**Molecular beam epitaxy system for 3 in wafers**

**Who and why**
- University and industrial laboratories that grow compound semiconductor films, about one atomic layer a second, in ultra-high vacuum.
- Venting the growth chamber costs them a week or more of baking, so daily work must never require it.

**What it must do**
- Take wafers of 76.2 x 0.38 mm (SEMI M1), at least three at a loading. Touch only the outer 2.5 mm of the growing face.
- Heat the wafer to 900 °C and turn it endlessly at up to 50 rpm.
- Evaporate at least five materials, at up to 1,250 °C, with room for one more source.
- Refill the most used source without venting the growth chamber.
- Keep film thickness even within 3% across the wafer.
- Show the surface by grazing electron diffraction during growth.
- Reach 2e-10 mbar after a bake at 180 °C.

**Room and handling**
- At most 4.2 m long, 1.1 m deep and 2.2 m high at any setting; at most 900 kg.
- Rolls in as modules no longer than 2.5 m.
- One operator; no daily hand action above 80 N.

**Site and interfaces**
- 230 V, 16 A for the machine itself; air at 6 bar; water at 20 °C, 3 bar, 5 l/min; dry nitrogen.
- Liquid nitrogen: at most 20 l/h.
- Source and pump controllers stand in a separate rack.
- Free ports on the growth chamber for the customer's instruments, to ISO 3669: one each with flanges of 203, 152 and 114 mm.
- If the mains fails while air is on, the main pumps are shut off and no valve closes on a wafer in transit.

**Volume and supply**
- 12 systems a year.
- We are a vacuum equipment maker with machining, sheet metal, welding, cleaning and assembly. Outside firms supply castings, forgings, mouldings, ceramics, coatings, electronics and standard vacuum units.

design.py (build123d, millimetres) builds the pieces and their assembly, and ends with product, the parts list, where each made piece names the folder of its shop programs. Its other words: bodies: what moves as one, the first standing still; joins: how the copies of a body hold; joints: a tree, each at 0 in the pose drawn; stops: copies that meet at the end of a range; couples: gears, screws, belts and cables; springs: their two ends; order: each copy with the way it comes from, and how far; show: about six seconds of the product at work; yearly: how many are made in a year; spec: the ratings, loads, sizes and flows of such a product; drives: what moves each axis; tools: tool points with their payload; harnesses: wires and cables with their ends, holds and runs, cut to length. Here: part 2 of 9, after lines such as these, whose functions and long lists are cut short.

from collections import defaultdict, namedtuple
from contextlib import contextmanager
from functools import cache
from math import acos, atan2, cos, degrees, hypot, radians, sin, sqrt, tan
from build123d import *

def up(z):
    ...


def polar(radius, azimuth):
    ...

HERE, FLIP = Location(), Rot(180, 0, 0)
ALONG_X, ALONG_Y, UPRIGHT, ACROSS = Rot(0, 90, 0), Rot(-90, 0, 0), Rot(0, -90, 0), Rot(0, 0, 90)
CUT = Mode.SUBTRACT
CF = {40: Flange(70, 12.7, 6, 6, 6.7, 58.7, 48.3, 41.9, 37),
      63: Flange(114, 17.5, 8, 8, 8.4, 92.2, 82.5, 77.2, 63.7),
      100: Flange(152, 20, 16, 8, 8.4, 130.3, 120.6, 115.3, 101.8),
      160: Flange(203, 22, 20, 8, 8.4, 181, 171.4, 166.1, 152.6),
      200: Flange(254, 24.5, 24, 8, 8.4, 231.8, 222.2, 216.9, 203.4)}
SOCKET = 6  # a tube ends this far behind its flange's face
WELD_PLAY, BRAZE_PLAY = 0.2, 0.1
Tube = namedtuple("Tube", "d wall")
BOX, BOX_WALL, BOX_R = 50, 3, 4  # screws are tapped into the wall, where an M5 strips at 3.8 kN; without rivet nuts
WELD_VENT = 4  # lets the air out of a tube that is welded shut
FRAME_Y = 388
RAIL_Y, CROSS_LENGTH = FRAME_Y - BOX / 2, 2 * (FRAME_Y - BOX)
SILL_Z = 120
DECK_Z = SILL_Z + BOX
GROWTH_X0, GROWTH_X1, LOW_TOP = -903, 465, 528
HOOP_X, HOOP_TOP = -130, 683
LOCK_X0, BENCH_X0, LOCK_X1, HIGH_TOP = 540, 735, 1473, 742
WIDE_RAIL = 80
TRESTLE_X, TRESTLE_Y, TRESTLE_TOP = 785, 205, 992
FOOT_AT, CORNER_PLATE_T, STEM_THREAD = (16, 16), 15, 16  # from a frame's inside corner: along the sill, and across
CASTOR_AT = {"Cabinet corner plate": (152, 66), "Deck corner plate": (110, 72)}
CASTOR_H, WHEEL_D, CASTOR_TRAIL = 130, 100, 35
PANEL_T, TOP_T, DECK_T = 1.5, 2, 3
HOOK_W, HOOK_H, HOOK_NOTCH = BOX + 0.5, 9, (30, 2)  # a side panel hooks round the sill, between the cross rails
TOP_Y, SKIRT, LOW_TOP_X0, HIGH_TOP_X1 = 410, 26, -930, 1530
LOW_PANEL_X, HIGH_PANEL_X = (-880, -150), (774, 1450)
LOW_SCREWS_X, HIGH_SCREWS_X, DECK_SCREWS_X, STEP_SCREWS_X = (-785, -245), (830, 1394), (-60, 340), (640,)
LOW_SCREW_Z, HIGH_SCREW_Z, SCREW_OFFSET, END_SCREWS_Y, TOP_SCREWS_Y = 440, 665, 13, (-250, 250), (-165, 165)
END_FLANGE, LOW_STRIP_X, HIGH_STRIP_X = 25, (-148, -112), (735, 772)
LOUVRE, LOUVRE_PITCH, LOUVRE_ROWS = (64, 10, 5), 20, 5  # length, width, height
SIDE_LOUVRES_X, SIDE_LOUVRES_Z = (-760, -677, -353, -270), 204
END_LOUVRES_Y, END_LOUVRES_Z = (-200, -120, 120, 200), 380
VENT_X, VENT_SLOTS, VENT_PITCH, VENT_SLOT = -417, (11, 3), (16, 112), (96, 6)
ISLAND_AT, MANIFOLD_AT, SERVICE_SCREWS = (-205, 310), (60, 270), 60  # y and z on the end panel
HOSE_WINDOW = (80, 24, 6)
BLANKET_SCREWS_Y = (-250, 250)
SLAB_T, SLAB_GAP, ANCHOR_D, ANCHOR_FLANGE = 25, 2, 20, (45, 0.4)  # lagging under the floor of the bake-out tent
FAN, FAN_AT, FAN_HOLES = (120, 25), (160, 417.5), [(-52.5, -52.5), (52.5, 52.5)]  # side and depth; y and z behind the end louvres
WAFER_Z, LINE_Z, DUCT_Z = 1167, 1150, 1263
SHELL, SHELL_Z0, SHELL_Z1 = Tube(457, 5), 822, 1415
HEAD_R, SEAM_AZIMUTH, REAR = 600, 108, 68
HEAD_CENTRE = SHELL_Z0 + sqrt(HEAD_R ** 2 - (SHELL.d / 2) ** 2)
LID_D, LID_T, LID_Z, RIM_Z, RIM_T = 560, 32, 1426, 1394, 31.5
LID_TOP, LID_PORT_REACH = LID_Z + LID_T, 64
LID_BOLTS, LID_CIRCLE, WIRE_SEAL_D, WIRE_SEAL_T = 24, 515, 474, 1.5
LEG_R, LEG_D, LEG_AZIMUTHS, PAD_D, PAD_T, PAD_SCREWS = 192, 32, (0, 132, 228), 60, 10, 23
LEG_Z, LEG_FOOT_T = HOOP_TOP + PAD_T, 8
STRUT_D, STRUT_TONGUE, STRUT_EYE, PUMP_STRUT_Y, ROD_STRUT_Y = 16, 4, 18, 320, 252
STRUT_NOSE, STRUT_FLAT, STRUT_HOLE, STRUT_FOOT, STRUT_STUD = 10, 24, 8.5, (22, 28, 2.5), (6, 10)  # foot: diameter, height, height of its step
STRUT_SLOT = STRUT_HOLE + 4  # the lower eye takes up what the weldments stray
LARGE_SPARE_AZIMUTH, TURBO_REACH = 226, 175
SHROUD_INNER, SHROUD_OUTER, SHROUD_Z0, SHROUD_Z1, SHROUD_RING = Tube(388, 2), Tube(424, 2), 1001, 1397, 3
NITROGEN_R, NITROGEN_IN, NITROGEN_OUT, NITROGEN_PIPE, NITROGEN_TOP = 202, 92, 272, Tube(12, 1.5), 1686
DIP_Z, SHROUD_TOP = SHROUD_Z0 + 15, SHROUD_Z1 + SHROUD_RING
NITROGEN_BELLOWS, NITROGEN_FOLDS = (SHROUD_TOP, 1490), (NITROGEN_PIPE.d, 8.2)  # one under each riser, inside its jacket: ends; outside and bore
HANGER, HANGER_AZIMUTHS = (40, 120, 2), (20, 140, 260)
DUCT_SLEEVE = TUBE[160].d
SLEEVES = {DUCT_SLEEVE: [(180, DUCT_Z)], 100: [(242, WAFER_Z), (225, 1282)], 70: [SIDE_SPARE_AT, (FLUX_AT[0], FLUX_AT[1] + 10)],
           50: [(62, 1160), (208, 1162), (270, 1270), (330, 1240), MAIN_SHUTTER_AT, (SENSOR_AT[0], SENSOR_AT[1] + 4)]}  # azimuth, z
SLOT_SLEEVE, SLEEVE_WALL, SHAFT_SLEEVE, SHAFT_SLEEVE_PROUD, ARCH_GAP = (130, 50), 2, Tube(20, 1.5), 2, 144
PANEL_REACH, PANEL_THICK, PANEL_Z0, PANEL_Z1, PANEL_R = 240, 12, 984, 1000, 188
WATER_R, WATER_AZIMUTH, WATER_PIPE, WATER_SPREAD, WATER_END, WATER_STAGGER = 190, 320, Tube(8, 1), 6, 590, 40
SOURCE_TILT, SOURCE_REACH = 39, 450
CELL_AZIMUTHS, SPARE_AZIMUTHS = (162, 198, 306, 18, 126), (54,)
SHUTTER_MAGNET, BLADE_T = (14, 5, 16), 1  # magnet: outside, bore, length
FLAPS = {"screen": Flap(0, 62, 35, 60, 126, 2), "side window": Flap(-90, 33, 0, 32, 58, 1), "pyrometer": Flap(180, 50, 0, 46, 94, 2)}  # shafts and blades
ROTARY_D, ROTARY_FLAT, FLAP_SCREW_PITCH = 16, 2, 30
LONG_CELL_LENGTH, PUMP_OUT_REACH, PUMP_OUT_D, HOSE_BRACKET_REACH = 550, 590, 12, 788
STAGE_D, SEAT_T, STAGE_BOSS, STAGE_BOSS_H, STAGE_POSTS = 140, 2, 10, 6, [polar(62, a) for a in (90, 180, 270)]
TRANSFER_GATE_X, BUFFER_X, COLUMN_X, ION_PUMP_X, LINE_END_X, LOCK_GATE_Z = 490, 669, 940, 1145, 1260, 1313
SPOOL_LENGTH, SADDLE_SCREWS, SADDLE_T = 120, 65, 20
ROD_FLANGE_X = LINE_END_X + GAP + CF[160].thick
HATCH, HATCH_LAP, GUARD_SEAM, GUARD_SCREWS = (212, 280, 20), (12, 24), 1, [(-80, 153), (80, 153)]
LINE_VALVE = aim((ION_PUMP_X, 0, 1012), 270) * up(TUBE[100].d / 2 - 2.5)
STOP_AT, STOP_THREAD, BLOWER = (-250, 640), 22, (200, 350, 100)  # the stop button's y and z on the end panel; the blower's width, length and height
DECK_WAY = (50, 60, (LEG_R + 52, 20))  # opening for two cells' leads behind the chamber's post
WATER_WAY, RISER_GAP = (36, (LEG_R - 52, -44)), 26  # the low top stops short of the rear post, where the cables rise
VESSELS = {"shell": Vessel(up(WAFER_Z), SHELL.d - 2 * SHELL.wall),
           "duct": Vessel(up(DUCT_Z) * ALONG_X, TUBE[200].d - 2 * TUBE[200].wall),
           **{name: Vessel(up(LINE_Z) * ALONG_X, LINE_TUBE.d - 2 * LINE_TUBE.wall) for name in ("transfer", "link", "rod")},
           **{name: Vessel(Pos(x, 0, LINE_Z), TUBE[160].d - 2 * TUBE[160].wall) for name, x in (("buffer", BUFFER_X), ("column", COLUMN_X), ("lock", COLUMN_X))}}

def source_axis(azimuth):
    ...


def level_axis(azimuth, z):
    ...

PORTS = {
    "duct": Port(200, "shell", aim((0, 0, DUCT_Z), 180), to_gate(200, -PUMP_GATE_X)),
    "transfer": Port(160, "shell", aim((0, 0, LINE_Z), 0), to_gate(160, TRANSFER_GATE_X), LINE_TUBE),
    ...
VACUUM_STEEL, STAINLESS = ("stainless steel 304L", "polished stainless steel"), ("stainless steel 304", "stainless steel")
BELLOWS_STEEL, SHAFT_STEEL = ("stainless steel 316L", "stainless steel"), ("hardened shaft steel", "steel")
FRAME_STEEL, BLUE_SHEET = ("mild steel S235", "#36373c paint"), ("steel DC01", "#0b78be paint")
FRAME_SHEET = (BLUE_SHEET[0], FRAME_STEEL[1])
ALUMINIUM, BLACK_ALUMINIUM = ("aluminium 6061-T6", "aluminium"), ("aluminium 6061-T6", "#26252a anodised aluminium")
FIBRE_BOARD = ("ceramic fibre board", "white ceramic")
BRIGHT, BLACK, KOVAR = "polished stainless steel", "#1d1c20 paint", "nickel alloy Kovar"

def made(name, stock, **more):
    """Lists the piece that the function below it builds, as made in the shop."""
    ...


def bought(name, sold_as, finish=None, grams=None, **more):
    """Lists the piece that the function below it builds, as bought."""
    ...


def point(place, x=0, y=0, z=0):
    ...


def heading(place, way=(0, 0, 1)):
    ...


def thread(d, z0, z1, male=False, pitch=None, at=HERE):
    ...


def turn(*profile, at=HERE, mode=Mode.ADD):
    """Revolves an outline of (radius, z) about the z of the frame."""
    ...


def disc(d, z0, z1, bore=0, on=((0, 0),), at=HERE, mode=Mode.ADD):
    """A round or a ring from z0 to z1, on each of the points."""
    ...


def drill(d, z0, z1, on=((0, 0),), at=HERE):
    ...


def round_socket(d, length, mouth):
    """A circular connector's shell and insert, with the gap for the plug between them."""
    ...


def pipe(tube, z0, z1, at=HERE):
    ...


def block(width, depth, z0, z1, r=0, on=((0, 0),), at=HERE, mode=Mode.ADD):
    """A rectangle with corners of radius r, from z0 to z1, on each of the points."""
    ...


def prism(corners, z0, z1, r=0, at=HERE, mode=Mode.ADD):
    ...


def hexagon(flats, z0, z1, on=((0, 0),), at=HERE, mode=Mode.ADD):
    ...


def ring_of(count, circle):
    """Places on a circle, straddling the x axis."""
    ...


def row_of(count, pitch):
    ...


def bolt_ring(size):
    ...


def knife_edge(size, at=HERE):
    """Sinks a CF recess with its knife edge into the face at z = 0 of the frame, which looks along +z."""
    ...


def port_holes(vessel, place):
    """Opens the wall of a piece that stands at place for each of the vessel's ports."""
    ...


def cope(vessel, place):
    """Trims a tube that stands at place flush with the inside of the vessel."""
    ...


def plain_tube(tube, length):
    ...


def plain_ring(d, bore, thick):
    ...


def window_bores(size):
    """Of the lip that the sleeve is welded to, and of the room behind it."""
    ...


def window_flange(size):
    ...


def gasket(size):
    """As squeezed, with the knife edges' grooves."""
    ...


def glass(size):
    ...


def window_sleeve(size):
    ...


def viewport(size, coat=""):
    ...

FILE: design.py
@made("CF160 window flange", VACUUM_STEEL)
def make_cf160_window_flange():
    return window_flange(160)


@bought("CF40 glass", viewport(40), "clear", material="glass")
def make_cf40_glass():
    return glass(40)


@bought("CF40 window sleeve", viewport(40), "steel", material=KOVAR)
def make_cf40_window_sleeve():
    return window_sleeve(40)


@bought("CF63 glass", viewport(63), "clear", material="glass")
def make_cf63_glass():
    return glass(63)


@bought("CF63 window sleeve", viewport(63), "steel", material=KOVAR)
def make_cf63_window_sleeve():
    return window_sleeve(63)


@bought("CF100 glass", viewport(100), "clear", material="glass")
def make_cf100_glass():
    return glass(100)


@bought("CF100 window sleeve", viewport(100), "steel", material=KOVAR)
def make_cf100_window_sleeve():
    return window_sleeve(100)


@bought("Phosphor screen", viewport(160, "phosphor-coated "), "white paint", 390, material="glass")
def make_phosphor_screen():
    return glass(160)


@bought("CF160 window sleeve", viewport(160, "phosphor-coated "), "steel", material=KOVAR)
def make_cf160_window_sleeve():
    return window_sleeve(160)


@bought("CF40 gasket", "CF40 gasket, oxygen-free copper", "copper", material="copper OFHC")
def make_cf40_gasket():
    return gasket(40)


@bought("CF63 gasket", "CF63 gasket, oxygen-free copper", "copper", material="copper OFHC")
def make_cf63_gasket():
    return gasket(63)


@bought("CF100 gasket", "CF100 gasket, oxygen-free copper", "copper", material="copper OFHC")
def make_cf100_gasket():
    return gasket(100)


@bought("CF160 gasket", "CF160 gasket, oxygen-free copper", "copper", material="copper OFHC")
def make_cf160_gasket():
    return gasket(160)


@bought("CF200 gasket", "CF200 gasket, oxygen-free copper", "copper", material="copper OFHC")
def make_cf200_gasket():
    return gasket(200)


# ---------------------------------------------------------------- port tubes: the flange's face lies at z = 0
def flap_seat(name):
    flap = FLAPS[name]
    return Rot(0, 0, flap.roll) * Pos(-flap.reach, flap.offset, -flap.behind) * UPRIGHT


def port_tube(name):
    port = PORTS[name]
    with BuildPart() as part:
        pipe(port.tube, -port.reach, -SOCKET)
        cope(port.vessel, port.face)
        port_holes(name, port.face)
        if name in FLAPS:
            drill(ROTARY_D + WELD_PLAY, -10, 30, at=flap_seat(name))
        if name == "ion pump":
            drill(PUMP_OUT_D + WELD_PLAY, -10, 10, at=port.face.inverse() * LINE_VALVE)
    return part.part


@made("Duct port", VACUUM_STEEL)
def make_duct_port():
    return port_tube("duct")


@made("Transfer port", VACUUM_STEEL)
def make_transfer_port():
    return port_tube("transfer")


@made("Screen port", VACUUM_STEEL)
def make_screen_port():
    return port_tube("screen")


@made("Large spare port", VACUUM_STEEL)
def make_large_spare_port():
    return port_tube("large spare")


@made("Upper spare port", VACUUM_STEEL)
def make_upper_spare_port():
    return port_tube("upper spare")


@made("Side spare port", VACUUM_STEEL)
def make_side_spare_port():
    return port_tube("side spare")


@made("Side window port", VACUUM_STEEL)
def make_side_window_port():
    return port_tube("side window")


@made("Top window port", VACUUM_STEEL)
def make_top_window_port():
    return port_tube("top window")


@made("Long window port", VACUUM_STEEL)
def make_long_window_port():
    return port_tube("long window")


@made("Analyser port", VACUUM_STEEL)
def make_analyser_port():
    return port_tube("analyser")


@made("Gun port", VACUUM_STEEL)
def make_gun_port():
    return port_tube("gun")


@made("Roughing port", VACUUM_STEEL)
def make_roughing_port():
    return port_tube("roughing")


@made("Slide port", VACUUM_STEEL)
def make_slide_port():
    return port_tube("slide")


@made("Slide shutter port", VACUUM_STEEL)
def make_slide_shutter_port():
    return port_tube("slide shutter")


@made("Pyrometer port", VACUUM_STEEL)
def make_pyrometer_port():
    return port_tube("pyrometer")


@made("Water port", VACUUM_STEEL)
def make_water_port():
    return port_tube("water")


@made("Branch port", VACUUM_STEEL)
def make_branch_port():
    return port_tube("branch")


@made("Transfer spare port", VACUUM_STEEL)
def make_transfer_spare_port():
    return port_tube("transfer spare")


@made("Buffer inlet port", VACUUM_STEEL)
def make_buffer_inlet_port():
    return port_tube("buffer inlet")


@made("Buffer gauge port", VACUUM_STEEL)
def make_buffer_gauge_port():
    return port_tube("buffer gauge")


@made("Front spare port", VACUUM_STEEL)
def make_front_spare_port():
    return port_tube("front spare")


@made("Cassette window port", VACUUM_STEEL)
def make_cassette_window_port():
    return port_tube("cassette window")


@made("Rod port", VACUUM_STEEL)
def make_rod_port():
    return port_tube("rod")


@made("Ion pump port", VACUUM_STEEL)
def make_ion_pump_port():
    return port_tube("ion pump")


@made("Turbo port", VACUUM_STEEL)
def make_turbo_port():
    return port_tube("turbo")


@made("Latch port", VACUUM_STEEL)
def make_latch_port():
    return port_tube("latch")


@made("Radial port", VACUUM_STEEL)
def make_radial_port():
    return port_tube("flux")


@made("Source port", VACUUM_STEEL)
def make_source_port():
    return port_tube(f"source {CELL_AZIMUTHS[0]}")


@made("Shutter port", VACUUM_STEEL)
def make_shutter_port():
    return port_tube(f"shutter {CELL_AZIMUTHS[0]}")


@made("Duct side port", VACUUM_STEEL)
def make_duct_side_port():
    return port_tube("duct gauge")


@made("Lid port", VACUUM_STEEL)
def make_lid_port():
    return port_tube("lid valve")


@made("Lock side port", VACUUM_STEEL)
def make_lock_side_port():
    return port_tube("lock vent")


# ---------------------------------------------------------------- frames
def since(start, places):
    return [p - start for p in places]


# Box tubes along x. sides: M5 holes in both side walls; top: tapped holes; mitres leave +y long, bevels +z.
# A mitred sill has its top holes underneath as well, and so serves on either side.
Member = namedtuple("Member", "length sides top side_z top_d wide mitres bevels turns_over", defaults=[(), (), 0, 5, BOX, (), (), False])
STRUT_HOLES = since(-CROSS_LENGTH / 2, (-PUMP_STRUT_Y, -ROD_STRUT_Y, ROD_STRUT_Y, PUMP_STRUT_Y))
LOW_HOLES, HIGH_HOLES = since(GROWTH_X0, LOW_SCREWS_X), since(BENCH_X0, HIGH_SCREWS_X)
MEMBERS = {
    "Growth sill": Member(GROWTH_X1 - GROWTH_X0, top=since(GROWTH_X0, DECK_SCREWS_X), mitres=[GROWTH_X1 - GROWTH_X0], turns_over=True),
    "Lock sill": Member(LOCK_X1 - LOCK_X0, top=since(LOCK_X0, STEP_SCREWS_X), mitres=[0], turns_over=True),
    "End rail": Member(2 * FRAME_Y, top=since(-FRAME_Y, END_SCREWS_Y), mitres=[0, 2 * FRAME_Y]),
    "Cross rail": Member(CROSS_LENGTH),
    "Top rail": Member(CROSS_LENGTH, top=since(-CROSS_LENGTH / 2, TOP_SCREWS_Y)),
    "Strut rail": Member(CROSS_LENGTH, top=STRUT_HOLES, top_d=6),
    "Wide rail": Member(CROSS_LENGTH, since(-CROSS_LENGTH / 2, BLANKET_SCREWS_Y), wide=WIDE_RAIL),
    "Low rail": Member(HOOP_X - BOX / 2 - GROWTH_X0, LOW_HOLES, LOW_HOLES[1:], side_z=-SCREW_OFFSET),
    "High rail": Member(LOCK_X1 - BENCH_X0, HIGH_HOLES, HIGH_HOLES, side_z=-SCREW_OFFSET, bevels=[0, LOCK_X1 - BENCH_X0]),
    "Low post": Member(LOW_TOP - BOX - DECK_Z, [LOW_SCREW_Z - DECK_Z], side_z=SCREW_OFFSET),
    "High post": Member(HIGH_TOP - DECK_Z, [HIGH_SCREW_Z - DECK_Z], side_z=SCREW_OFFSET, bevels=[HIGH_TOP - DECK_Z]),
    "Hoop post": Member(HOOP_TOP - DECK_Z, [LOW_SCREW_Z - DECK_Z], mitres=[HOOP_TOP - DECK_Z]),
    "Hoop beam": Member(2 * FRAME_Y, mitres=[0, 2 * FRAME_Y]),
    "Chamber post": Member(HOOP_TOP - DECK_Z),
    "Trestle post": Member(TRESTLE_TOP - HIGH_TOP, mitres=[TRESTLE_TOP - HIGH_TOP]),
    "Trestle beam": Member(2 * TRESTLE_Y, since(-TRESTLE_Y, (-SADDLE_SCREWS, SADDLE_SCREWS)), mitres=[0, 2 * TRESTLE_Y]),
}


def frame_tube(name):
    length, sides, top, side_z, top_d, wide, mitres, bevels, turns_over = MEMBERS[name]
    with BuildPart() as part:
        block(BOX, wide, 0, length, BOX_R, at=ALONG_X)
        block(BOX - 2 * BOX_WALL, wide - 2 * BOX_WALL, 0, length, BOX_R - BOX_WALL, at=ALONG_X, mode=CUT)
        if sides:
            drill(5, -wide / 2, wide / 2, [(x, -side_z) for x in sides], ALONG_Y)
        if top:
            drill(top_d, -BOX / 2 if turns_over else 0, BOX / 2, [(x, 0) for x in top])
        if not (sides or top):
            drill(WELD_VENT, -BOX / 2, 0, [(length / 2, 0)])
        for ends, plane in ((mitres, HERE), (bevels, Rot(90, 0, 0))):
            for end in ends:
                inward = -BOX if end else BOX
                prism([(end, BOX / 2), (end, -BOX / 2), (end + inward, -BOX / 2)], -BOX, BOX, at=plane, mode=CUT)
    return part.part


def top_threads(name):
    tube = MEMBERS[name]
    return [thread(tube.top_d, side * BOX / 2, side * (BOX / 2 - BOX_WALL), at=Pos(x, 0)) for side in (1, -1)[:1 + tube.turns_over] for x in tube.top]


@made("Growth sill", FRAME_STEEL, threads=top_threads("Growth sill"))
def make_growth_sill():
    return frame_tube("Growth sill")


@made("Lock sill", FRAME_STEEL, threads=top_threads("Lock sill"))
def make_lock_sill():
    return frame_tube("Lock sill")


@made("End rail", FRAME_STEEL)
def make_end_rail():
    return frame_tube("End rail")


@made("Cross rail", FRAME_STEEL)
def make_cross_rail():
    return frame_tube("Cross rail")


@made("Top rail", FRAME_STEEL)
def make_top_rail():
    return frame_tube("Top rail")


@made("Strut rail", FRAME_STEEL, threads=top_threads("Strut rail"))
def make_strut_rail():
    return frame_tube("Strut rail")


@made("Wide rail", FRAME_STEEL)
def make_wide_rail():
    return frame_tube("Wide rail")


@made("Low rail", FRAME_STEEL)
def make_low_rail():
    return frame_tube("Low rail")


@made("High rail", FRAME_STEEL)
def make_high_rail():
    return frame_tube("High rail")


@made("Low post", FRAME_STEEL)
def make_low_post():
    return frame_tube("Low post")


@made("High post", FRAME_STEEL)
def make_high_post():
    return frame_tube("High post")


@made("Hoop post", FRAME_STEEL)
def make_hoop_post():
    return frame_tube("Hoop post")


@made("Hoop beam", FRAME_STEEL)
def make_hoop_beam():
    return frame_tube("Hoop beam")


@made("Chamber post", FRAME_STEEL)
def make_chamber_post():
    return frame_tube("Chamber post")


@made("Trestle post", FRAME_STEEL)
def make_trestle_post():
    return frame_tube("Trestle post")


@made("Trestle beam", FRAME_STEEL)
def make_trestle_beam():
    return frame_tube("Trestle beam")


def corner_plate(name):  # carries a levelling foot and a castor
    x, y = CASTOR_AT[name]
    with BuildPart() as part:
        prism([(0, 0), (x + 34, 0), (x + 34, y + 20), (x + 20, y + 34), (x - 34, y + 34), (0, BOX)], 0, CORNER_PLATE_T)
        drill(STEM_THREAD, 0, CORNER_PLATE_T, [FOOT_AT, (x, y)])
    return part.part


@made("Cabinet corner plate", FRAME_STEEL)
def make_cabinet_corner_plate():
    return corner_plate("Cabinet corner plate")


@made("Deck corner plate", FRAME_STEEL)
def make_deck_corner_plate():
    return corner_plate("Deck corner plate")


@made("Bulkhead", FRAME_SHEET)
def make_bulkhead():  # shuts the control gear off from the deck
    with BuildPart() as part:
        block(CROSS_LENGTH, LOW_TOP - DECK_Z, 0, TOP_T)
    return part.part


PAD_HOLES = [(0, -PAD_SCREWS), (0, PAD_SCREWS)]


@made("Leg pad", FRAME_STEEL)
def make_leg_pad():
    with BuildPart() as part:
        block(PAD_D - 4, PAD_D + 4, 0, PAD_T, 6)
        drill(6, 0, PAD_T, PAD_HOLES)
    return part.part


@bought("Levelling foot", "swivel levelling foot M16 x 110, pad 95, 15 kN", "blackened steel", 620, threads=[thread(16, 75, 150, True)])
def make_levelling_foot():
    with BuildPart() as part:
        turn((0, 0), (46, 0), (47.5, 3), (47.5, 8), (40, 14), (16, 22), (12, 26), (12, 50), (8, 52), (8, 150), (0, 150))
        hexagon(26, 28, 44)
        hexagon(30, 58, 70)
    return part.part


CASTOR = "swivel castor, wheel 100 x 32, stem M16, 250 kg"
WHEEL_AXLE = Pos(CASTOR_TRAIL, 0, WHEEL_D / 2 - CASTOR_H) * ALONG_Y


@bought("Castor fork", CASTOR, "zinc steel", 650, threads=[thread(16, 0, 18, True)])
def make_castor_fork():
    axle = WHEEL_D / 2 - CASTOR_H
    with BuildPart() as part:
        turn((0, -20), (32, -20), (34, -14), (34, -6), (28, 0), (8, 0), (8, 18), (0, 18))
        prism([(-26, -16), (CASTOR_TRAIL - 14, axle - 14), (CASTOR_TRAIL + 18, axle - 14), (34, -16)], -22, 22, 8, Rot(90, 0, 0))
        block(140, 36, -CASTOR_H, -22, mode=CUT)
        disc(12, -22, 22, at=WHEEL_AXLE)
        hexagon(17, 22, 28, at=WHEEL_AXLE)
        hexagon(17, -28, -22, at=WHEEL_AXLE)
    return part.part


@bought("Castor wheel", CASTOR, "black plastic", 400)
def make_castor_wheel():
    r = WHEEL_D / 2
    with BuildPart() as part:
        half = [(6.05, 17.9), (14, 17.9), (16, 10), (34, 10), (37, 16), (r - 4, 16), (r, 10)]
        turn(*half, *[(x, -z) for x, z in half[::-1]])
    return part.part


# ---------------------------------------------------------------- panels
def louvres(columns, first_row):
    """Hoods that open downward, on a sheet from z = 0 to its thickness."""
    length, width, height = LOUVRE
    places = [(x, first_row + LOUVRE_PITCH * k) for x in columns for k in range(LOUVRE_ROWS)]
    with BuildPart() as hood:
        prism([(-length / 2, 0), (-length / 2, -PANEL_T), (length / 2, -PANEL_T), (length / 2, 0), (length / 2 - height, height), (height - length / 2, height)],
              -width / 2, width / 2, at=Rot(90, 0, 0))
        split(bisect_by=Plane((0, width / 2, 0), z_dir=(0, height, width)), keep=Keep.BOTTOM)
    add([Pos(*p, PANEL_T) * hood.part for p in places])
    with BuildPart() as room:
        add(hood.part)
        block(length - PANEL_T, width, -PANEL_T, height, on=[(0, -PANEL_T / 2)], mode=Mode.INTERSECT)
    add([Pos(*p) * room.part for p in places], mode=CUT)


def side_panel(ends, top, screws, columns=()):
    """y runs up from the sill's underside, x from the panel's middle."""
    middle, length, height = sum(ends) / 2, ends[1] - ends[0], top - 4 - SILL_Z
    with BuildPart() as part:
        folded_channel(HOOK_W, HOOK_H + PANEL_T, PANEL_T, -length / 2, length / 2, Plane((0, 0, -HOOK_W / 2), (0, 0, 1), (0, -1, 0)).location)
        block(2 * HOOK_NOTCH[0], 3 * HOOK_H, -HOOK_W - PANEL_T, HOOK_NOTCH[1] - HOOK_W, on=row_of(2, length), mode=CUT)
        block(length, height - HOOK_H, 0, PANEL_T, on=[(0, (height + HOOK_H) / 2)])
        drill(5.5, 0, PANEL_T, [(x - middle, top - BOX / 2 - SCREW_OFFSET - SILL_Z) for x in screws])
        if columns:
            louvres(since(middle, columns), SIDE_LOUVRES_Z - SILL_Z)
    return part.part


@made("Low panel", BLUE_SHEET)
def make_low_panel():
    return side_panel(LOW_PANEL_X, LOW_TOP, LOW_SCREWS_X, SIDE_LOUVRES_X)


@made("High panel", BLUE_SHEET)
def make_high_panel():
    return side_panel(HIGH_PANEL_X, HIGH_TOP, HIGH_SCREWS_X)


def folded_channel(inside, leg, thick, y0, y1, at=HERE):
    """A sheet on z = 0, from y0 to y1, whose two ends in x are folded down; inside radius = thickness."""
    with BuildSketch(Plane(at * Pos(0, y1) * Rot(90, 0, 0))) as section:
        with Locations((0, -leg)):
            RectangleRounded(inside + 2 * thick, 2 * (leg + thick), 2 * thick)
            RectangleRounded(inside, 2 * leg, thick, mode=CUT)
        with Locations((0, thick - leg)):
            Rectangle(2 * inside, 2 * leg, align=(Align.CENTER, Align.MAX), mode=CUT)
    extrude(section.sketch, y1 - y0)


def end_sheet(top, screw_z):
    folded_channel(2 * FRAME_Y, END_FLANGE, PANEL_T, 0, top - 4 - SILL_Z)
    drill(5.5, -TOP_Y, TOP_Y, [(PANEL_T + BOX / 2 - SCREW_OFFSET, screw_z - SILL_Z)], ALONG_X)


FAN_SCREWS = [(-FAN_AT[0] - u, FAN_AT[1] + v - SILL_Z) for u, v in FAN_HOLES]


@made("Service panel", STAINLESS)
def make_service_panel():
    with BuildPart() as part:
        end_sheet(LOW_TOP, LOW_SCREW_Z)
        louvres(END_LOUVRES_Y, END_LOUVRES_Z - SILL_Z)
        drill(5.5, 0, PANEL_T, FAN_SCREWS)
        for y, z in (ISLAND_AT, MANIFOLD_AT):
            drill(5.5, 0, PANEL_T, [(side * SERVICE_SCREWS - y, z - SILL_Z) for side in (-1, 1)])
            block(*HOSE_WINDOW[:2], 0, PANEL_T, HOSE_WINDOW[2], [(-y, z - SILL_Z)], mode=CUT)  # way for the hoses
    return part.part


@made("End panel", STAINLESS)
def make_end_panel():
    with BuildPart() as part:
        end_sheet(HIGH_TOP, HIGH_SCREW_Z)
        drill(STOP_THREAD + 0.5, 0, PANEL_T, [(STOP_AT[0], STOP_AT[1] - SILL_Z)])
    return part.part


def trim_strip(edges, hole_x, top, screw_z):
    height = top - 4 - SILL_Z
    with BuildPart() as part:
        block(edges[1] - edges[0], height, 0, PANEL_T, 2, [(sum(edges) / 2 - hole_x, height / 2)])
        drill(5.5, 0, PANEL_T, [(0, screw_z - SILL_Z)])
    return part.part


HIGH_STRIP_HOLE_X = BENCH_X0 + BOX / 2 - SCREW_OFFSET


@made("Low strip", STAINLESS)
def make_low_strip():
    return trim_strip(LOW_STRIP_X, HOOP_X, LOW_TOP, LOW_SCREW_Z)


@made("High strip", STAINLESS)
def make_high_strip():
    return trim_strip(HIGH_STRIP_X, HIGH_STRIP_HOLE_X, HIGH_TOP, HIGH_SCREW_Z)


def table_top(open_x, skirt_x, screws):
    """A top with skirts along both sides and at the end skirt_x; the corners are open."""
    way = 1 if skirt_x > open_x else -1
    fold = skirt_x - way * 2 * TOP_T
    folded_channel(2 * (TOP_Y - TOP_T), SKIRT, TOP_T, min(open_x, fold - way), max(open_x, fold - way), Rot(0, 0, -90))
    with BuildPart() as end:
        folded_channel(100, SKIRT, TOP_T, 2 * TOP_T + 1 - TOP_Y, TOP_Y - 2 * TOP_T - 1)
        split(bisect_by=Plane.YZ, keep=Keep.TOP if way > 0 else Keep.BOTTOM)
    add(Pos(skirt_x - way * (50 + TOP_T), 0) * end.part)
    drill(5.5, 0, TOP_T, screws)


def on_rails(places):
    return [(x, side * RAIL_Y) for x in places for side in (-1, 1)]


LOW_TOP_SCREWS = on_rails(LOW_SCREWS_X[1:]) + [(GROWTH_X0 + BOX / 2, y) for y in TOP_SCREWS_Y]
DECK_SCREWS = on_rails(DECK_SCREWS_X) + [(GROWTH_X1 - BOX / 2, y) for y in END_SCREWS_Y]
STEP_SCREWS = on_rails(STEP_SCREWS_X) + [(LOCK_X0 + BOX / 2, y) for y in END_SCREWS_Y]
PUMP_STRUT_X = CF[200].thick + STRUT_TONGUE - PORTS["duct"].reach
ROD_STRUT_X = ROD_FLANGE_X + STRUT_TONGUE
GUARD_HALVES = [Pos(COLUMN_X, 0) * Rot(0, 0, a) for a in (0, 180)]


@made("Low top", STAINLESS)
def make_low_top():
    with BuildPart() as part:
        table_top(HOOP_X - BOX / 2 - 2, LOW_TOP_X0, LOW_TOP_SCREWS)
        block(BOX + 4, CROSS_LENGTH - 6 - RISER_GAP, 0, TOP_T, on=[(HOOP_X, -RISER_GAP / 2)])
        with BuildSketch():
            with Locations((VENT_X, 0)), GridLocations(*VENT_PITCH, *VENT_SLOTS):
                SlotOverall(*VENT_SLOT, rotation=90)
        extrude(amount=TOP_T, mode=CUT)
        drill(6.6, 0, TOP_T, [(PUMP_STRUT_X, side * PUMP_STRUT_Y) for side in (-1, 1)])
    return part.part


@made("High top", STAINLESS)
def make_high_top():
    with BuildPart() as part:
        table_top(BENCH_X0 + 4, HIGH_TOP_X1, on_rails(HIGH_SCREWS_X))
        block(2 * (WIDE_RAIL + 1), CROSS_LENGTH, 0, TOP_T, 4, [(BENCH_X0, 0)], mode=CUT)
        block(*HATCH[:2], 0, TOP_T, HATCH[2], [(COLUMN_X, 0)], mode=CUT)
        for half in GUARD_HALVES:
            drill(5.5, 0, TOP_T, GUARD_SCREWS, half)
        drill(6.6, 0, TOP_T, [(ROD_STRUT_X, side * ROD_STRUT_Y) for side in (-1, 1)])
    return part.part


DECK_X0 = HOOP_X + BOX / 2 + 18


@made("Deck", STAINLESS)
def make_deck():
    with BuildPart() as part:
        block(GROWTH_X1 - DECK_X0, 2 * FRAME_Y, 0, DECK_T, 6, [((DECK_X0 + GROWTH_X1) / 2, 0)])
        block(PAD_D, PAD_D + 8, 0, DECK_T, 6, [(LEG_R, 0)], mode=CUT)
        block(*DECK_WAY[:2], 0, DECK_T, 10, DECK_WAY[2:], mode=CUT)
        drill(WATER_WAY[0], 0, DECK_T, WATER_WAY[1:])
        drill(5.5, 0, DECK_T, DECK_SCREWS)
    return part.part


@made("Step", FRAME_STEEL)
def make_step():
    end = BENCH_X0 - 2
    with BuildPart() as part:
        block(end - LOCK_X0, 2 * FRAME_Y, 0, DECK_T, 6, [((end + LOCK_X0) / 2, 0)])
        drill(5.5, 0, DECK_T, STEP_SCREWS)
    return part.part


@bought("Bake blanket", "quilted glass-cloth bake-out blanket 770 x 430 x 18 on a hanging strip, with a rear flap", "#5c6668 paint", 1900)
def make_bake_blanket():
    with BuildPart() as part:
        block(540, 56, 0, 3, on=[(0, -6)])
        block(770, 430, 3, 12, 6, [(0, -242)])
        block(8, 516, -28, 185, on=[(382, -285)])
        for face, way in ((3, -5), (12, 5)):
            with BuildSketch(Plane.XY.offset(face)):
                with Locations((0, -246)), GridLocations(152, 104, 5, 4):
                    Rectangle(148, 100)
            extrude(amount=abs(way), dir=(0, 0, way), taper=65)
        drill(5.5, 0, 3, [(y, 0) for y in BLANKET_SCREWS_Y])
    return part.part


Slab = namedtuple("Slab", "x y anchors openings", defaults=[()])  # from and to, between the frame's tubes; openings: width, depth, middle
BAY_Y, ANCHOR_Y, RISER_Y, BULKHEAD_X = (-CROSS_LENGTH / 2, CROSS_LENGTH / 2), 215, 255, HOOP_X + BOX / 2 - BOX_R


def bay(x0, x1, *openings):
    return Slab((x0, x1), BAY_Y, [(round((x0 + x1) / 2), side * ANCHOR_Y) for side in (-1, 1)], openings)


SLABS = {
    "Low top lagging": bay(PUMP_STRUT_X + BOX / 2, BULKHEAD_X, (BLOWER[0] + 4, BLOWER[1] + 24, (VENT_X, 0)), (90, 60, (VENT_X + BLOWER[0] / 2, 0)),
                           (120, 2 * (BAY_Y[1] - RISER_Y), (BULKHEAD_X, BAY_Y[1]))),
    "End lagging": bay(-46, 46),  # for the narrow bay at either end
    "Bulkhead lagging": Slab((BAY_Y[0], RISER_Y), (DECK_Z, LOW_TOP - SLAB_T), [(side * ANCHOR_Y, (DECK_Z + LOW_TOP) / 2) for side in (-1, 1)]),
    "Deck lagging": bay(DECK_X0, LEG_R - PAD_D / 2, (200, WATER_WAY[0] + 10, WATER_WAY[1])),
    "Deck end lagging": Slab((LEG_R + PAD_D / 2, GROWTH_X1 - BOX), (-220, 220), [(320, side * 160) for side in (-1, 1)],  # between the castors
                             [(DECK_WAY[0] + 10, DECK_WAY[1] + 10, DECK_WAY[2])]),
    "High top lagging": bay(BENCH_X0 + WIDE_RAIL + 20, ROD_STRUT_X - BOX / 2, (HATCH[0] + 2 * HATCH_LAP[0], HATCH[1] + 2 * HATCH_LAP[1], (COLUMN_X, 0))),
}

def slab(name):
    """Hangs under its sheet, z = 0, on two anchors"""
    (x0, x1), (y0, y1), anchors, openings = SLABS[name]
    with BuildPart() as part:
        block(round(x1 - x0) - 2 * SLAB_GAP, y1 - y0 - 2 * SLAB_GAP, -SLAB_T, 0, on=[((x0 + x1) / 2, (y0 + y1) / 2)])
        for width, depth, middle in openings:
            block(width, depth, -SLAB_T, 0, 4, [middle], mode=CUT)
        drill(ANCHOR_D, -SLAB_T, 0, anchors)
    return part.part


@made("Low top lagging", FIBRE_BOARD)
def make_low_top_lagging():
    return slab("Low top lagging")


@made("End lagging", FIBRE_BOARD)
def make_end_lagging():
    return slab("End lagging")


@made("Bulkhead lagging", FIBRE_BOARD)
def make_bulkhead_lagging():
    return slab("Bulkhead lagging")


@made("Deck lagging", FIBRE_BOARD)
def make_deck_lagging():
    return slab("Deck lagging")


@made("Deck end lagging", FIBRE_BOARD)
def make_deck_end_lagging():
    return slab("Deck end lagging")


@made("High top lagging", FIBRE_BOARD)
def make_high_top_lagging():
    return slab("High top lagging")


@bought("Lagging anchor", "insulation cup anchor 20 x 25, flange 45, stainless, spot-welded through its floor", "stainless steel", 10, material=STAINLESS[0])
def make_lagging_anchor():
    flange, wall = ANCHOR_FLANGE
    with BuildPart() as part:
        disc(ANCHOR_D, 0, SLAB_T)
        disc(flange, SLAB_T, SLAB_T + wall)
        drill(ANCHOR_D - 2 * wall, wall, SLAB_T + wall)
    return part.part


FAN_LEAD = Pos(40, -FAN[0] / 2, FAN[1] / 2) * Rot(90, 0, 0)


@bought("Cabinet fan", "axial fan 120 x 25, 24 V 3 W, with finger guard and threaded inserts", "black plastic", 170, threads=[thread(5, 0, 12, at=Pos(*p)) for p in FAN_HOLES])
def make_cabinet_fan():
    side, depth = FAN
    with BuildPart() as part:
        block(side, side, 0, depth, 6)
        drill(side - 4, 0, depth)
        disc(44, 2, depth)
        for azimuth in range(0, 360, 60):
            block(35, 26, -0.6, 0.6, on=[(37.5, 0)], at=up(depth / 2 - 1) * Rot(0, 0, azimuth) * Rot(35, 0, 0))
        for azimuth in (45, 135):
            block(side, 4, depth - 2, depth, at=Rot(0, 0, azimuth))
        for d in range(60, side - 10, 15):
            disc(d, depth - 2, depth, d - 4)
        drill(5, 0, 12, FAN_HOLES)
    return part.part


SERVICE_HOLES = [(side * SERVICE_SCREWS, 0) for side in (-1, 1)]
SERVICE_THREADS = [thread(5, 0, 12, at=Pos(*p)) for p in SERVICE_HOLES]
AIR_HOSE, AIR_PITCH, WATER_PITCH = 4, 6, 20  # the ports at the backs of both units
VALVE_PORTS, GATE_PORTS, WATER_PORTS, SERVICE_SOCKET = Pos(-8, 4) * FLIP, Pos(-8, -4) * FLIP, Pos(-8, 0) * FLIP, Pos(30, 0) * FLIP


@bought("Valve island", "pneumatic valve island, ten 5/2 solenoid valves 24 V 1 W on RS-485 and five unswitched outlets, 8 bar", "#1b1c33 plastic", 1300, threads=SERVICE_THREADS)
def make_valve_island():
    stations = [16 * (k - 4.5) for k in range(10)]
    with BuildPart() as part:
        block(190, 86, 0, 18, 4)
        block(14.5, 56, 18, 44, 2, [(x, 12) for x in stations])
        disc(9, 18, 30, 4, [(x, -30) for x in stations])
        drill(AIR_HOSE, -12, 0, row_of(9, AIR_PITCH), VALVE_PORTS)
        drill(AIR_HOSE, -12, 0, row_of(5, AIR_PITCH), GATE_PORTS)
        round_socket(8, 10, SERVICE_SOCKET)
        drill(5, 0, 12, SERVICE_HOLES)
    return part.part


@bought("Water manifold", "cooling water manifold, three flow switches 24 V and a regulator, 6 bar", "black plastic", 2400, threads=SERVICE_THREADS)
def make_water_manifold():
    stations = (-90, 0, 90)
    with BuildPart() as part:
        block(270, 44, 0, 40, 4)
        block(42, 150, 0, 34, 8, [(x, 10) for x in stations])
        disc(30, 34, 52, on=[(x, 62) for x in stations])
        disc(18, 34, 56, 8, [(x, -48) for x in stations])
        turn((0, 40), (22, 40), (22, 62), (17, 66), (17, 84), (0, 84), at=Pos(-45, 0))
        drill(WATER_PIPE.d, -16, 0, row_of(2, WATER_PITCH), WATER_PORTS)
        for x, (port, _) in zip(stations, row_of(2, WATER_PITCH)):  # feed and return, from the front couplings to the ports
            port += WATER_PORTS.position.X
            drill(8, 16, 34, [(x, -48)])
            drill(7, -48, 0, [(x, -20)], ALONG_Y)
            drill(9, min(x, port) - 4.5, max(x, port) + 4.5, [(-19, 0)], ALONG_X)
        round_socket(8, 10, SERVICE_SOCKET)
        drill(5, 0, 12, SERVICE_HOLES)
    return part.part


def strut_ends(size, bolt, axis_z, foot_y, top):
    """y and z of a strut's two eyes: under a flange bolt, and at its foot."""
    y, z = bolt_ring(size)[bolt]
    return (abs(y), axis_z + z), (foot_y, top + TOP_T + STRUT_EYE)


PUMP_STRUT_BOLTS, ROD_STRUT_BOLTS = (15, 20), (13, 16)
PUMP_STRUT = strut_ends(200, PUMP_STRUT_BOLTS[0], DUCT_Z, PUMP_STRUT_Y, LOW_TOP)
ROD_STRUT = strut_ends(160, ROD_STRUT_BOLTS[0], LINE_Z, ROD_STRUT_Y, HIGH_TOP)


def strut_length(ends):
    (y0, z0), (y1, z1) = ends
    return hypot(y1 - y0, z1 - z0)


def strut(ends):
    length = strut_length(ends)
    with BuildPart() as part:
        disc(STRUT_D, -STRUT_NOSE, length + STRUT_NOSE, at=ALONG_X)
        for z in (STRUT_TONGUE / 2, -STRUT_D - STRUT_TONGUE / 2):
            block(2 * STRUT_FLAT, 2 * STRUT_D, z, z + STRUT_D, on=[(0, 0), (length, 0)], mode=CUT)
        drill(STRUT_HOLE, -STRUT_D, STRUT_D)
        block(STRUT_SLOT, STRUT_HOLE, -STRUT_D, STRUT_D, STRUT_HOLE // 2, [(length, 0)], mode=CUT)
    return part.part


@made("Pump strut", VACUUM_STEEL)
def make_pump_strut():
    return strut(PUMP_STRUT)


@made("Rod strut", VACUUM_STEEL)
def make_rod_strut():
    return strut(ROD_STRUT)


@made("Strut foot", STAINLESS, threads=[thread(STRUT_STUD[0], 0, -STRUT_STUD[1], True)])
def make_strut_foot():
    (d, height, step), (stud, length) = STRUT_FOOT, STRUT_STUD
    with BuildPart() as part:
        turn((0, -length), (stud / 2 - 0.6, -length), (stud / 2, 0.6 - length), (stud / 2, 0), (d / 2, 0), (d / 2, height), (0, height))
        block(d, d, step, height, on=[(-d / 2, 0)], mode=CUT)
        drill(8, 0, d, at=up(STRUT_EYE) * ALONG_X)
    return part.part


# ---------------------------------------------------------------- growth chamber
@made("Shell", VACUUM_STEEL)
def make_shell():
    with BuildPart() as part:
        pipe(SHELL, 0, SHELL_Z1 - SHELL_Z0, Rot(0, 0, SEAM_AZIMUTH))
        port_holes("shell", up(SHELL_Z0))
    return part.part


@made("Dished head", VACUUM_STEEL)
def make_dished_head():
    centre = HEAD_CENTRE - SHELL_Z0
    with BuildPart() as part:
        with BuildSketch(Plane.XZ):
            with Locations((0, centre)):
                Circle(HEAD_R)
                Circle(HEAD_R - SHELL.wall, mode=CUT)
            Rectangle(HEAD_R, HEAD_R, align=(Align.MIN, Align.MAX), mode=Mode.INTERSECT)
        revolve(axis=Axis.Z)
        port_holes("head", up(SHELL_Z0))
    return part.part


def rim_profile():
    r, bore, socket, step = LID_D / 2, VESSELS["shell"].bore / 2, (SHELL.d + WELD_PLAY) / 2, SHELL_Z1 - RIM_Z
    outer, inner, floor = WIRE_SEAL_D / 2 + 1.5, WIRE_SEAL_D / 2 - 1.2, LID_Z - WIRE_SEAL_T - RIM_Z
    return (socket, 0), (r - 1.5, 0), (r, 1.5), (r, RIM_T), (outer, RIM_T), (outer, floor), (inner, floor), (inner, RIM_T), (bore, RIM_T), (bore, step), (socket, step)


@made("Chamber flange", VACUUM_STEEL)
def make_chamber_flange():
    with BuildPart() as part:
        turn(*rim_profile())
        drill(12, 0, RIM_T, ring_of(LID_BOLTS, LID_CIRCLE))
    return part.part


@bought("Wire seal", "copper wire seal 474 x 2, as squeezed", "copper", material="copper OFHC")
def make_wire_seal():
    return plain_ring(WIRE_SEAL_D + 2.2, WIRE_SEAL_D - 2.2, WIRE_SEAL_T)


NITROGEN_PLACES = [polar(NITROGEN_R, a) for a in (NITROGEN_IN, NITROGEN_OUT)]
LIFTING_EYES, LID_TAPS, JACKET = [polar(215, a) for a in (0, 120, 240)], {8: 18, 12: 20}, Tube(25, 2.5)  # taps: size and depth
JACKET_BORE_DEPTH, JACKET_SHOULDER, JACKET_LENGTH, JACKET_NOSE = 100, 106, 114, 16


def lid_profile():
    r, spigot, bore = LID_D / 2, VESSELS["shell"].bore / 2 - 0.2, VESSELS["lock"].bore / 2
    return (bore, 0), (spigot - 3, 0), (spigot - 3, -3), (spigot - 1, -3), (spigot, -2), (spigot, 0), (r, 0), (r, LID_T - 2), (r - 2, LID_T), (bore, LID_T)


@made("Lid", VACUUM_STEEL)
def make_lid():
    with BuildPart() as part:
        turn(*lid_profile())
        knife_edge(160, up(LID_TOP - LID_Z))
        drill(8, LID_T - LID_TAPS[8], LID_T, bolt_ring(160))
        drill(13.5, 0, LID_T, ring_of(LID_BOLTS, LID_CIRCLE))
        drill(12, LID_T - LID_TAPS[12], LID_T, LIFTING_EYES)
        drill(JACKET.d + WELD_PLAY, 0, LID_T, NITROGEN_PLACES)
        port_holes("lid", up(LID_Z))
    return part.part


def under_head(radius, inside=False):
    return HEAD_CENTRE - sqrt((HEAD_R - SHELL.wall * inside) ** 2 - radius ** 2)


def head_tangent(radius, z):
    """The plane that touches the dished head at that radius, for a piece whose axis stands there."""
    return Plane((0, 0, z), z_dir=(-radius, 0, HEAD_CENTRE - under_head(radius)))


@made("Leg", VACUUM_STEEL)
def make_leg():
    height = under_head(LEG_R) - LEG_Z
    with BuildPart() as part:
        turn((0, 0), (PAD_D / 2, 0), (PAD_D / 2, LEG_FOOT_T), (LEG_D / 2, LEG_FOOT_T), (LEG_D / 2, height + 10), (0, height + 10))
        split(bisect_by=head_tangent(LEG_R, height), keep=Keep.BOTTOM)
        drill(6.6, 0, LEG_FOOT_T, PAD_HOLES)
    return part.part


@made("Gusset", VACUUM_STEEL)
def make_gusset():
    outer, inner = LEG_R - LEG_D / 2, 80
    with BuildPart() as part:
        with BuildSketch():
            Polygon((inner, 130), (inner, 88), (outer - 8, 16), (outer, 16), (outer, 130), align=None)
            with Locations((0, HEAD_CENTRE - LEG_Z)):
                Circle(HEAD_R, mode=CUT)
        extrude(amount=6)
    return part.part


BEZEL_D, BEZEL_T, BEZEL_BORES, BEZEL_SPIGOT = 160, 8, (140, 144), (window_bores(160)[1] + 0.1, 0.9)


@made("Screen bezel", BLACK_ALUMINIUM)
def make_screen_bezel():
    r, seat, under = BEZEL_D / 2, BEZEL_SPIGOT[0] / 2, -BEZEL_SPIGOT[1]
    with BuildPart() as part:
        turn((BEZEL_BORES[0] / 2, under), (seat, under), (seat, 0), (r, 0), (r, BEZEL_T - 1), (r - 1, BEZEL_T), (BEZEL_BORES[1] / 2, BEZEL_T))
    return part.part


ROTARY_DRIVE = f"weld-in rotary feedthrough {ROTARY_D}, bellows sealed, shaft cut to length, knob with a brake and stops at 0 and 90 degrees"


def flap_flat(name):
    return Pos(ROTARY_FLAT, 0, -FLAPS[name].reach) * ALONG_X


def flap_screws(name):
    return row_of(FLAPS[name].screws, FLAP_SCREW_PITCH)


def flap_threads(name):
    return [thread(3, 0, -5, at=flap_flat(name) * Pos(*p)) for p in flap_screws(name)]


def rotary_shaft(name):
    reach = FLAPS[name].reach
    tip = -reach - flap_screws(name)[-1][0] - 7
    with BuildPart() as part:
        turn((0, tip), (3, tip), (3, -2), (5, -2), (5, -0.05), (3, -0.05), (3, 34.05), (11, 34.05), (11, 45), (10, 46), (0, 46))
        prism([(0, 0), (0, 7), (-5, 5), (-7, 0)], 31.2, 35)  # stop dog
        block(2 * (reach - 3), 8, 0, 2, at=flap_flat(name), mode=CUT)
        drill(3, -6, 0, flap_screws(name), flap_flat(name))
    return part.part


def flap_blade(name):
    with BuildPart() as part:
        disc(FLAPS[name].blade, 0, BLADE_T, on=[(0, -FLAPS[name].offset)])
        drill(3.4, 0, BLADE_T, flap_screws(name))
    return part.part


@bought("Rotary feedthrough", ROTARY_DRIVE, BRIGHT, 42, material=VACUUM_STEEL[0])
def make_rotary_feedthrough():
    with BuildPart() as part:
        disc(ROTARY_D, 0, 34, 6.06)
        block(ROTARY_D, ROTARY_D, 31, 34, on=[(0, ROTARY_D / 2)], mode=CUT)
    return part.part


@bought("Rotary shaft", ROTARY_DRIVE, "stainless steel", 55, threads=flap_threads("screen"))
def make_rotary_shaft():
    return rotary_shaft("screen")


@made("Screen shutter", VACUUM_STEEL)
def make_screen_shutter():  # keeps the beams off the phosphor
    return flap_blade("screen")


@bought("Window shaft", ROTARY_DRIVE, "stainless steel", 50, threads=flap_threads("side window"))
def make_window_shaft():
    return rotary_shaft("side window")


@made("Window shutter", VACUUM_STEEL)
def make_window_shutter():  # keeps the beams off the glass
    return flap_blade("side window")


@bought("Pyrometer shaft", ROTARY_DRIVE, "stainless steel", 53, threads=flap_threads("pyrometer"))
def make_pyrometer_shaft():
    return rotary_shaft("pyrometer")


@made("Pyrometer shutter", VACUUM_STEEL)
def make_pyrometer_shutter():  # keeps vapour and flakes off the pane between readings
    return flap_blade("pyrometer")


# ---------------------------------------------------------------- nitrogen shroud
def shaft_crossing(root):
    """Where a shutter's shaft passes midway between the shroud's walls: z along the shaft, y toward the outside."""
    (x, y, _), (dx, dy, _) = point(root), heading(root)
    lean, ahead = dx ** 2 + dy ** 2, x * dx + y * dy
    middle = point(root, z=(sqrt(ahead ** 2 - lean * (x ** 2 + y ** 2 - NITROGEN_R ** 2)) - ahead) / lean)
    return Plane(tuple(middle), Vector(*middle[:2]).cross(Vector(*heading(root))), tuple(heading(root))).location


SHAFT_CROSSINGS = [shaft_crossing(PORTS[name].root) for name in ("slide shutter", *[f"shutter {a}" for a in CELL_AZIMUTHS])]
HAND_HOLE, HAND_HOLE_SIDE = PORTS["large spare"], Rot(0, 0, LARGE_SPARE_AZIMUTH)


def shroud_shell(tube):
    with BuildPart() as part:
        pipe(tube, 0, SHROUD_Z1 - SHROUD_Z0, Rot(0, 0, SEAM_AZIMUTH))
        for d, places in SLEEVES.items():
            for azimuth, z in places:
                drill(d + WELD_PLAY, 0, SHELL.d / 2, at=level_axis(azimuth, z - SHROUD_Z0))
        for crossing in SHAFT_CROSSINGS:
            drill(SHAFT_SLEEVE.d + WELD_PLAY, -40, 40, at=up(-SHROUD_Z0) * crossing)
        drill(HAND_HOLE.tube.d + WELD_PLAY, 0, HAND_HOLE.reach, at=up(-SHROUD_Z0) * HAND_HOLE.root)
        block(SLOT_SLEEVE[0] + WELD_PLAY, SLOT_SLEEVE[1] + WELD_PLAY, 0, SHELL.d / 2, 4.1, at=level_axis(0, LINE_Z - SHROUD_Z0), mode=CUT)
    return part.part


@made("Shroud inner wall", VACUUM_STEEL)
def make_shroud_inner_wall():
    return shroud_shell(SHROUD_INNER)


@made("Shroud outer wall", VACUUM_STEEL)
def make_shroud_outer_wall():
    return shroud_shell(SHROUD_OUTER)


SHROUD_BORE = SHROUD_INNER.d - 2 * SHROUD_INNER.wall


@made("Shroud floor", VACUUM_STEEL)
def make_shroud_floor():
    with BuildPart() as part:
        disc(SHROUD_OUTER.d, 0, SHROUD_RING, SHROUD_BORE)
        block(100, ARCH_GAP, 0, SHROUD_RING, on=[(NITROGEN_R, 0)], at=HAND_HOLE_SIDE, mode=CUT)
    return part.part


@made("Shroud arch", VACUUM_STEEL)
def make_shroud_arch():
    """Stands on the floor's two ends, in line with the large spare port."""
    with BuildPart() as part:
        pipe(Tube(HAND_HOLE.tube.d, SLEEVE_WALL), 100, HAND_HOLE.reach, Rot(0, 0, -90))
        disc(SHROUD_OUTER.d, SHROUD_Z0, SHROUD_Z1, SHROUD_BORE, at=HAND_HOLE.root.inverse(), mode=Mode.INTERSECT)
    return part.part


@made("Shroud roof", VACUUM_STEEL)
def make_shroud_roof():
    with BuildPart() as part:
        disc(SHROUD_OUTER.d, 0, SHROUD_RING, STAGE_D + 20)
        drill(NITROGEN_PIPE.d + WELD_PLAY, 0, SHROUD_RING, NITROGEN_PLACES[:1])
        drill(NITROGEN_FOLDS[1], 0, SHROUD_RING, NITROGEN_PLACES[1:])
    return part.part


def trim_to_shroud():
    disc(SHROUD_OUTER.d, -100, 100, SHROUD_BORE, at=ALONG_Y, mode=Mode.INTERSECT)


def round_sleeve(d):
    with BuildPart() as part:
        pipe(Tube(d, SLEEVE_WALL), 100, SHELL.d / 2)
        trim_to_shroud()
    return part.part


@made("Sleeve 160", VACUUM_STEEL)
def make_sleeve_160():
    return round_sleeve(DUCT_SLEEVE)


@made("Sleeve 100", VACUUM_STEEL)
def make_sleeve_100():
    return round_sleeve(100)


@made("Sleeve 70", VACUUM_STEEL)
def make_sleeve_70():
    return round_sleeve(70)


@made("Sleeve 50", VACUUM_STEEL)
def make_sleeve_50():
    return round_sleeve(50)


@made("Shaft sleeve", VACUUM_STEEL)
def make_shaft_sleeve():
    half, outward = (SHROUD_OUTER.d - SHROUD_BORE) / 4 + SHAFT_SLEEVE_PROUD, Rot(SOURCE_TILT - 90, 0, 0)
    with BuildPart() as part:
        pipe(SHAFT_SLEEVE, -40, 40)
        block(100, 100, -half, half, at=outward, mode=Mode.INTERSECT)
    return part.part


@made("Slot sleeve", VACUUM_STEEL)
def make_slot_sleeve():
    width, height = SLOT_SLEEVE
    with BuildPart() as part:
        block(width, height, 100, SHELL.d / 2, 2 * SLEEVE_WALL)
        block(width - 2 * SLEEVE_WALL, height - 2 * SLEEVE_WALL, 100, SHELL.d / 2, SLEEVE_WALL, mode=CUT)
        trim_to_shroud()
    return part.part


@made("Nitrogen dip pipe", VACUUM_STEEL)
def make_nitrogen_dip_pipe():
    return plain_tube(NITROGEN_PIPE, SHROUD_TOP - DIP_Z)


@made("Nitrogen bellows", BELLOWS_STEEL)
def make_nitrogen_bellows():
    """Hydroformed. It gives the 0.6 inward and 0.3 in height by which the cold shroud draws a pipe's foot, so that the hangers alone carry the shroud."""
    return plain_ring(*NITROGEN_FOLDS, NITROGEN_BELLOWS[1] - NITROGEN_BELLOWS[0])


@made("Nitrogen riser", VACUUM_STEEL)
def make_nitrogen_riser():
    return plain_tube(NITROGEN_PIPE, NITROGEN_TOP - NITROGEN_BELLOWS[1])


@made("Nitrogen jacket", VACUUM_STEEL)
def make_nitrogen_jacket():
    hole, r, bore = (NITROGEN_PIPE.d + WELD_PLAY) / 2, JACKET.d / 2, JACKET.d / 2 - JACKET.wall
    with BuildPart() as part:
        turn((bore, 0), (r, 0), (r, JACKET_SHOULDER), (JACKET_NOSE / 2, JACKET_LENGTH), (hole, JACKET_LENGTH), (hole, JACKET_BORE_DEPTH), (bore, JACKET_BORE_DEPTH))
    return part.part


@made("Shroud hanger", VACUUM_STEEL)
def make_shroud_hanger():
    """Welded to the lid and, by its lower end only, to the shroud: stiff against sway, 70 MPa at 2 g, and soft as the cold shroud shrinks."""
    width, length, thick = HANGER
    with BuildPart() as part:
        block(width, length, 0, thick, 1, [(0, -length / 2)])
    return part.part


# ---------------------------------------------------------------- water-cooled source panel
def on_cone(reach, offset):
    """Radius, and height over the panel's underside, of a point at reach along a source's axis and offset above it."""
    x, _, z = point(source_axis(0), 0, offset, reach)
    return x, z - PANEL_Z0


WATER_FRAME = Rot(0, 0, WATER_AZIMUTH)
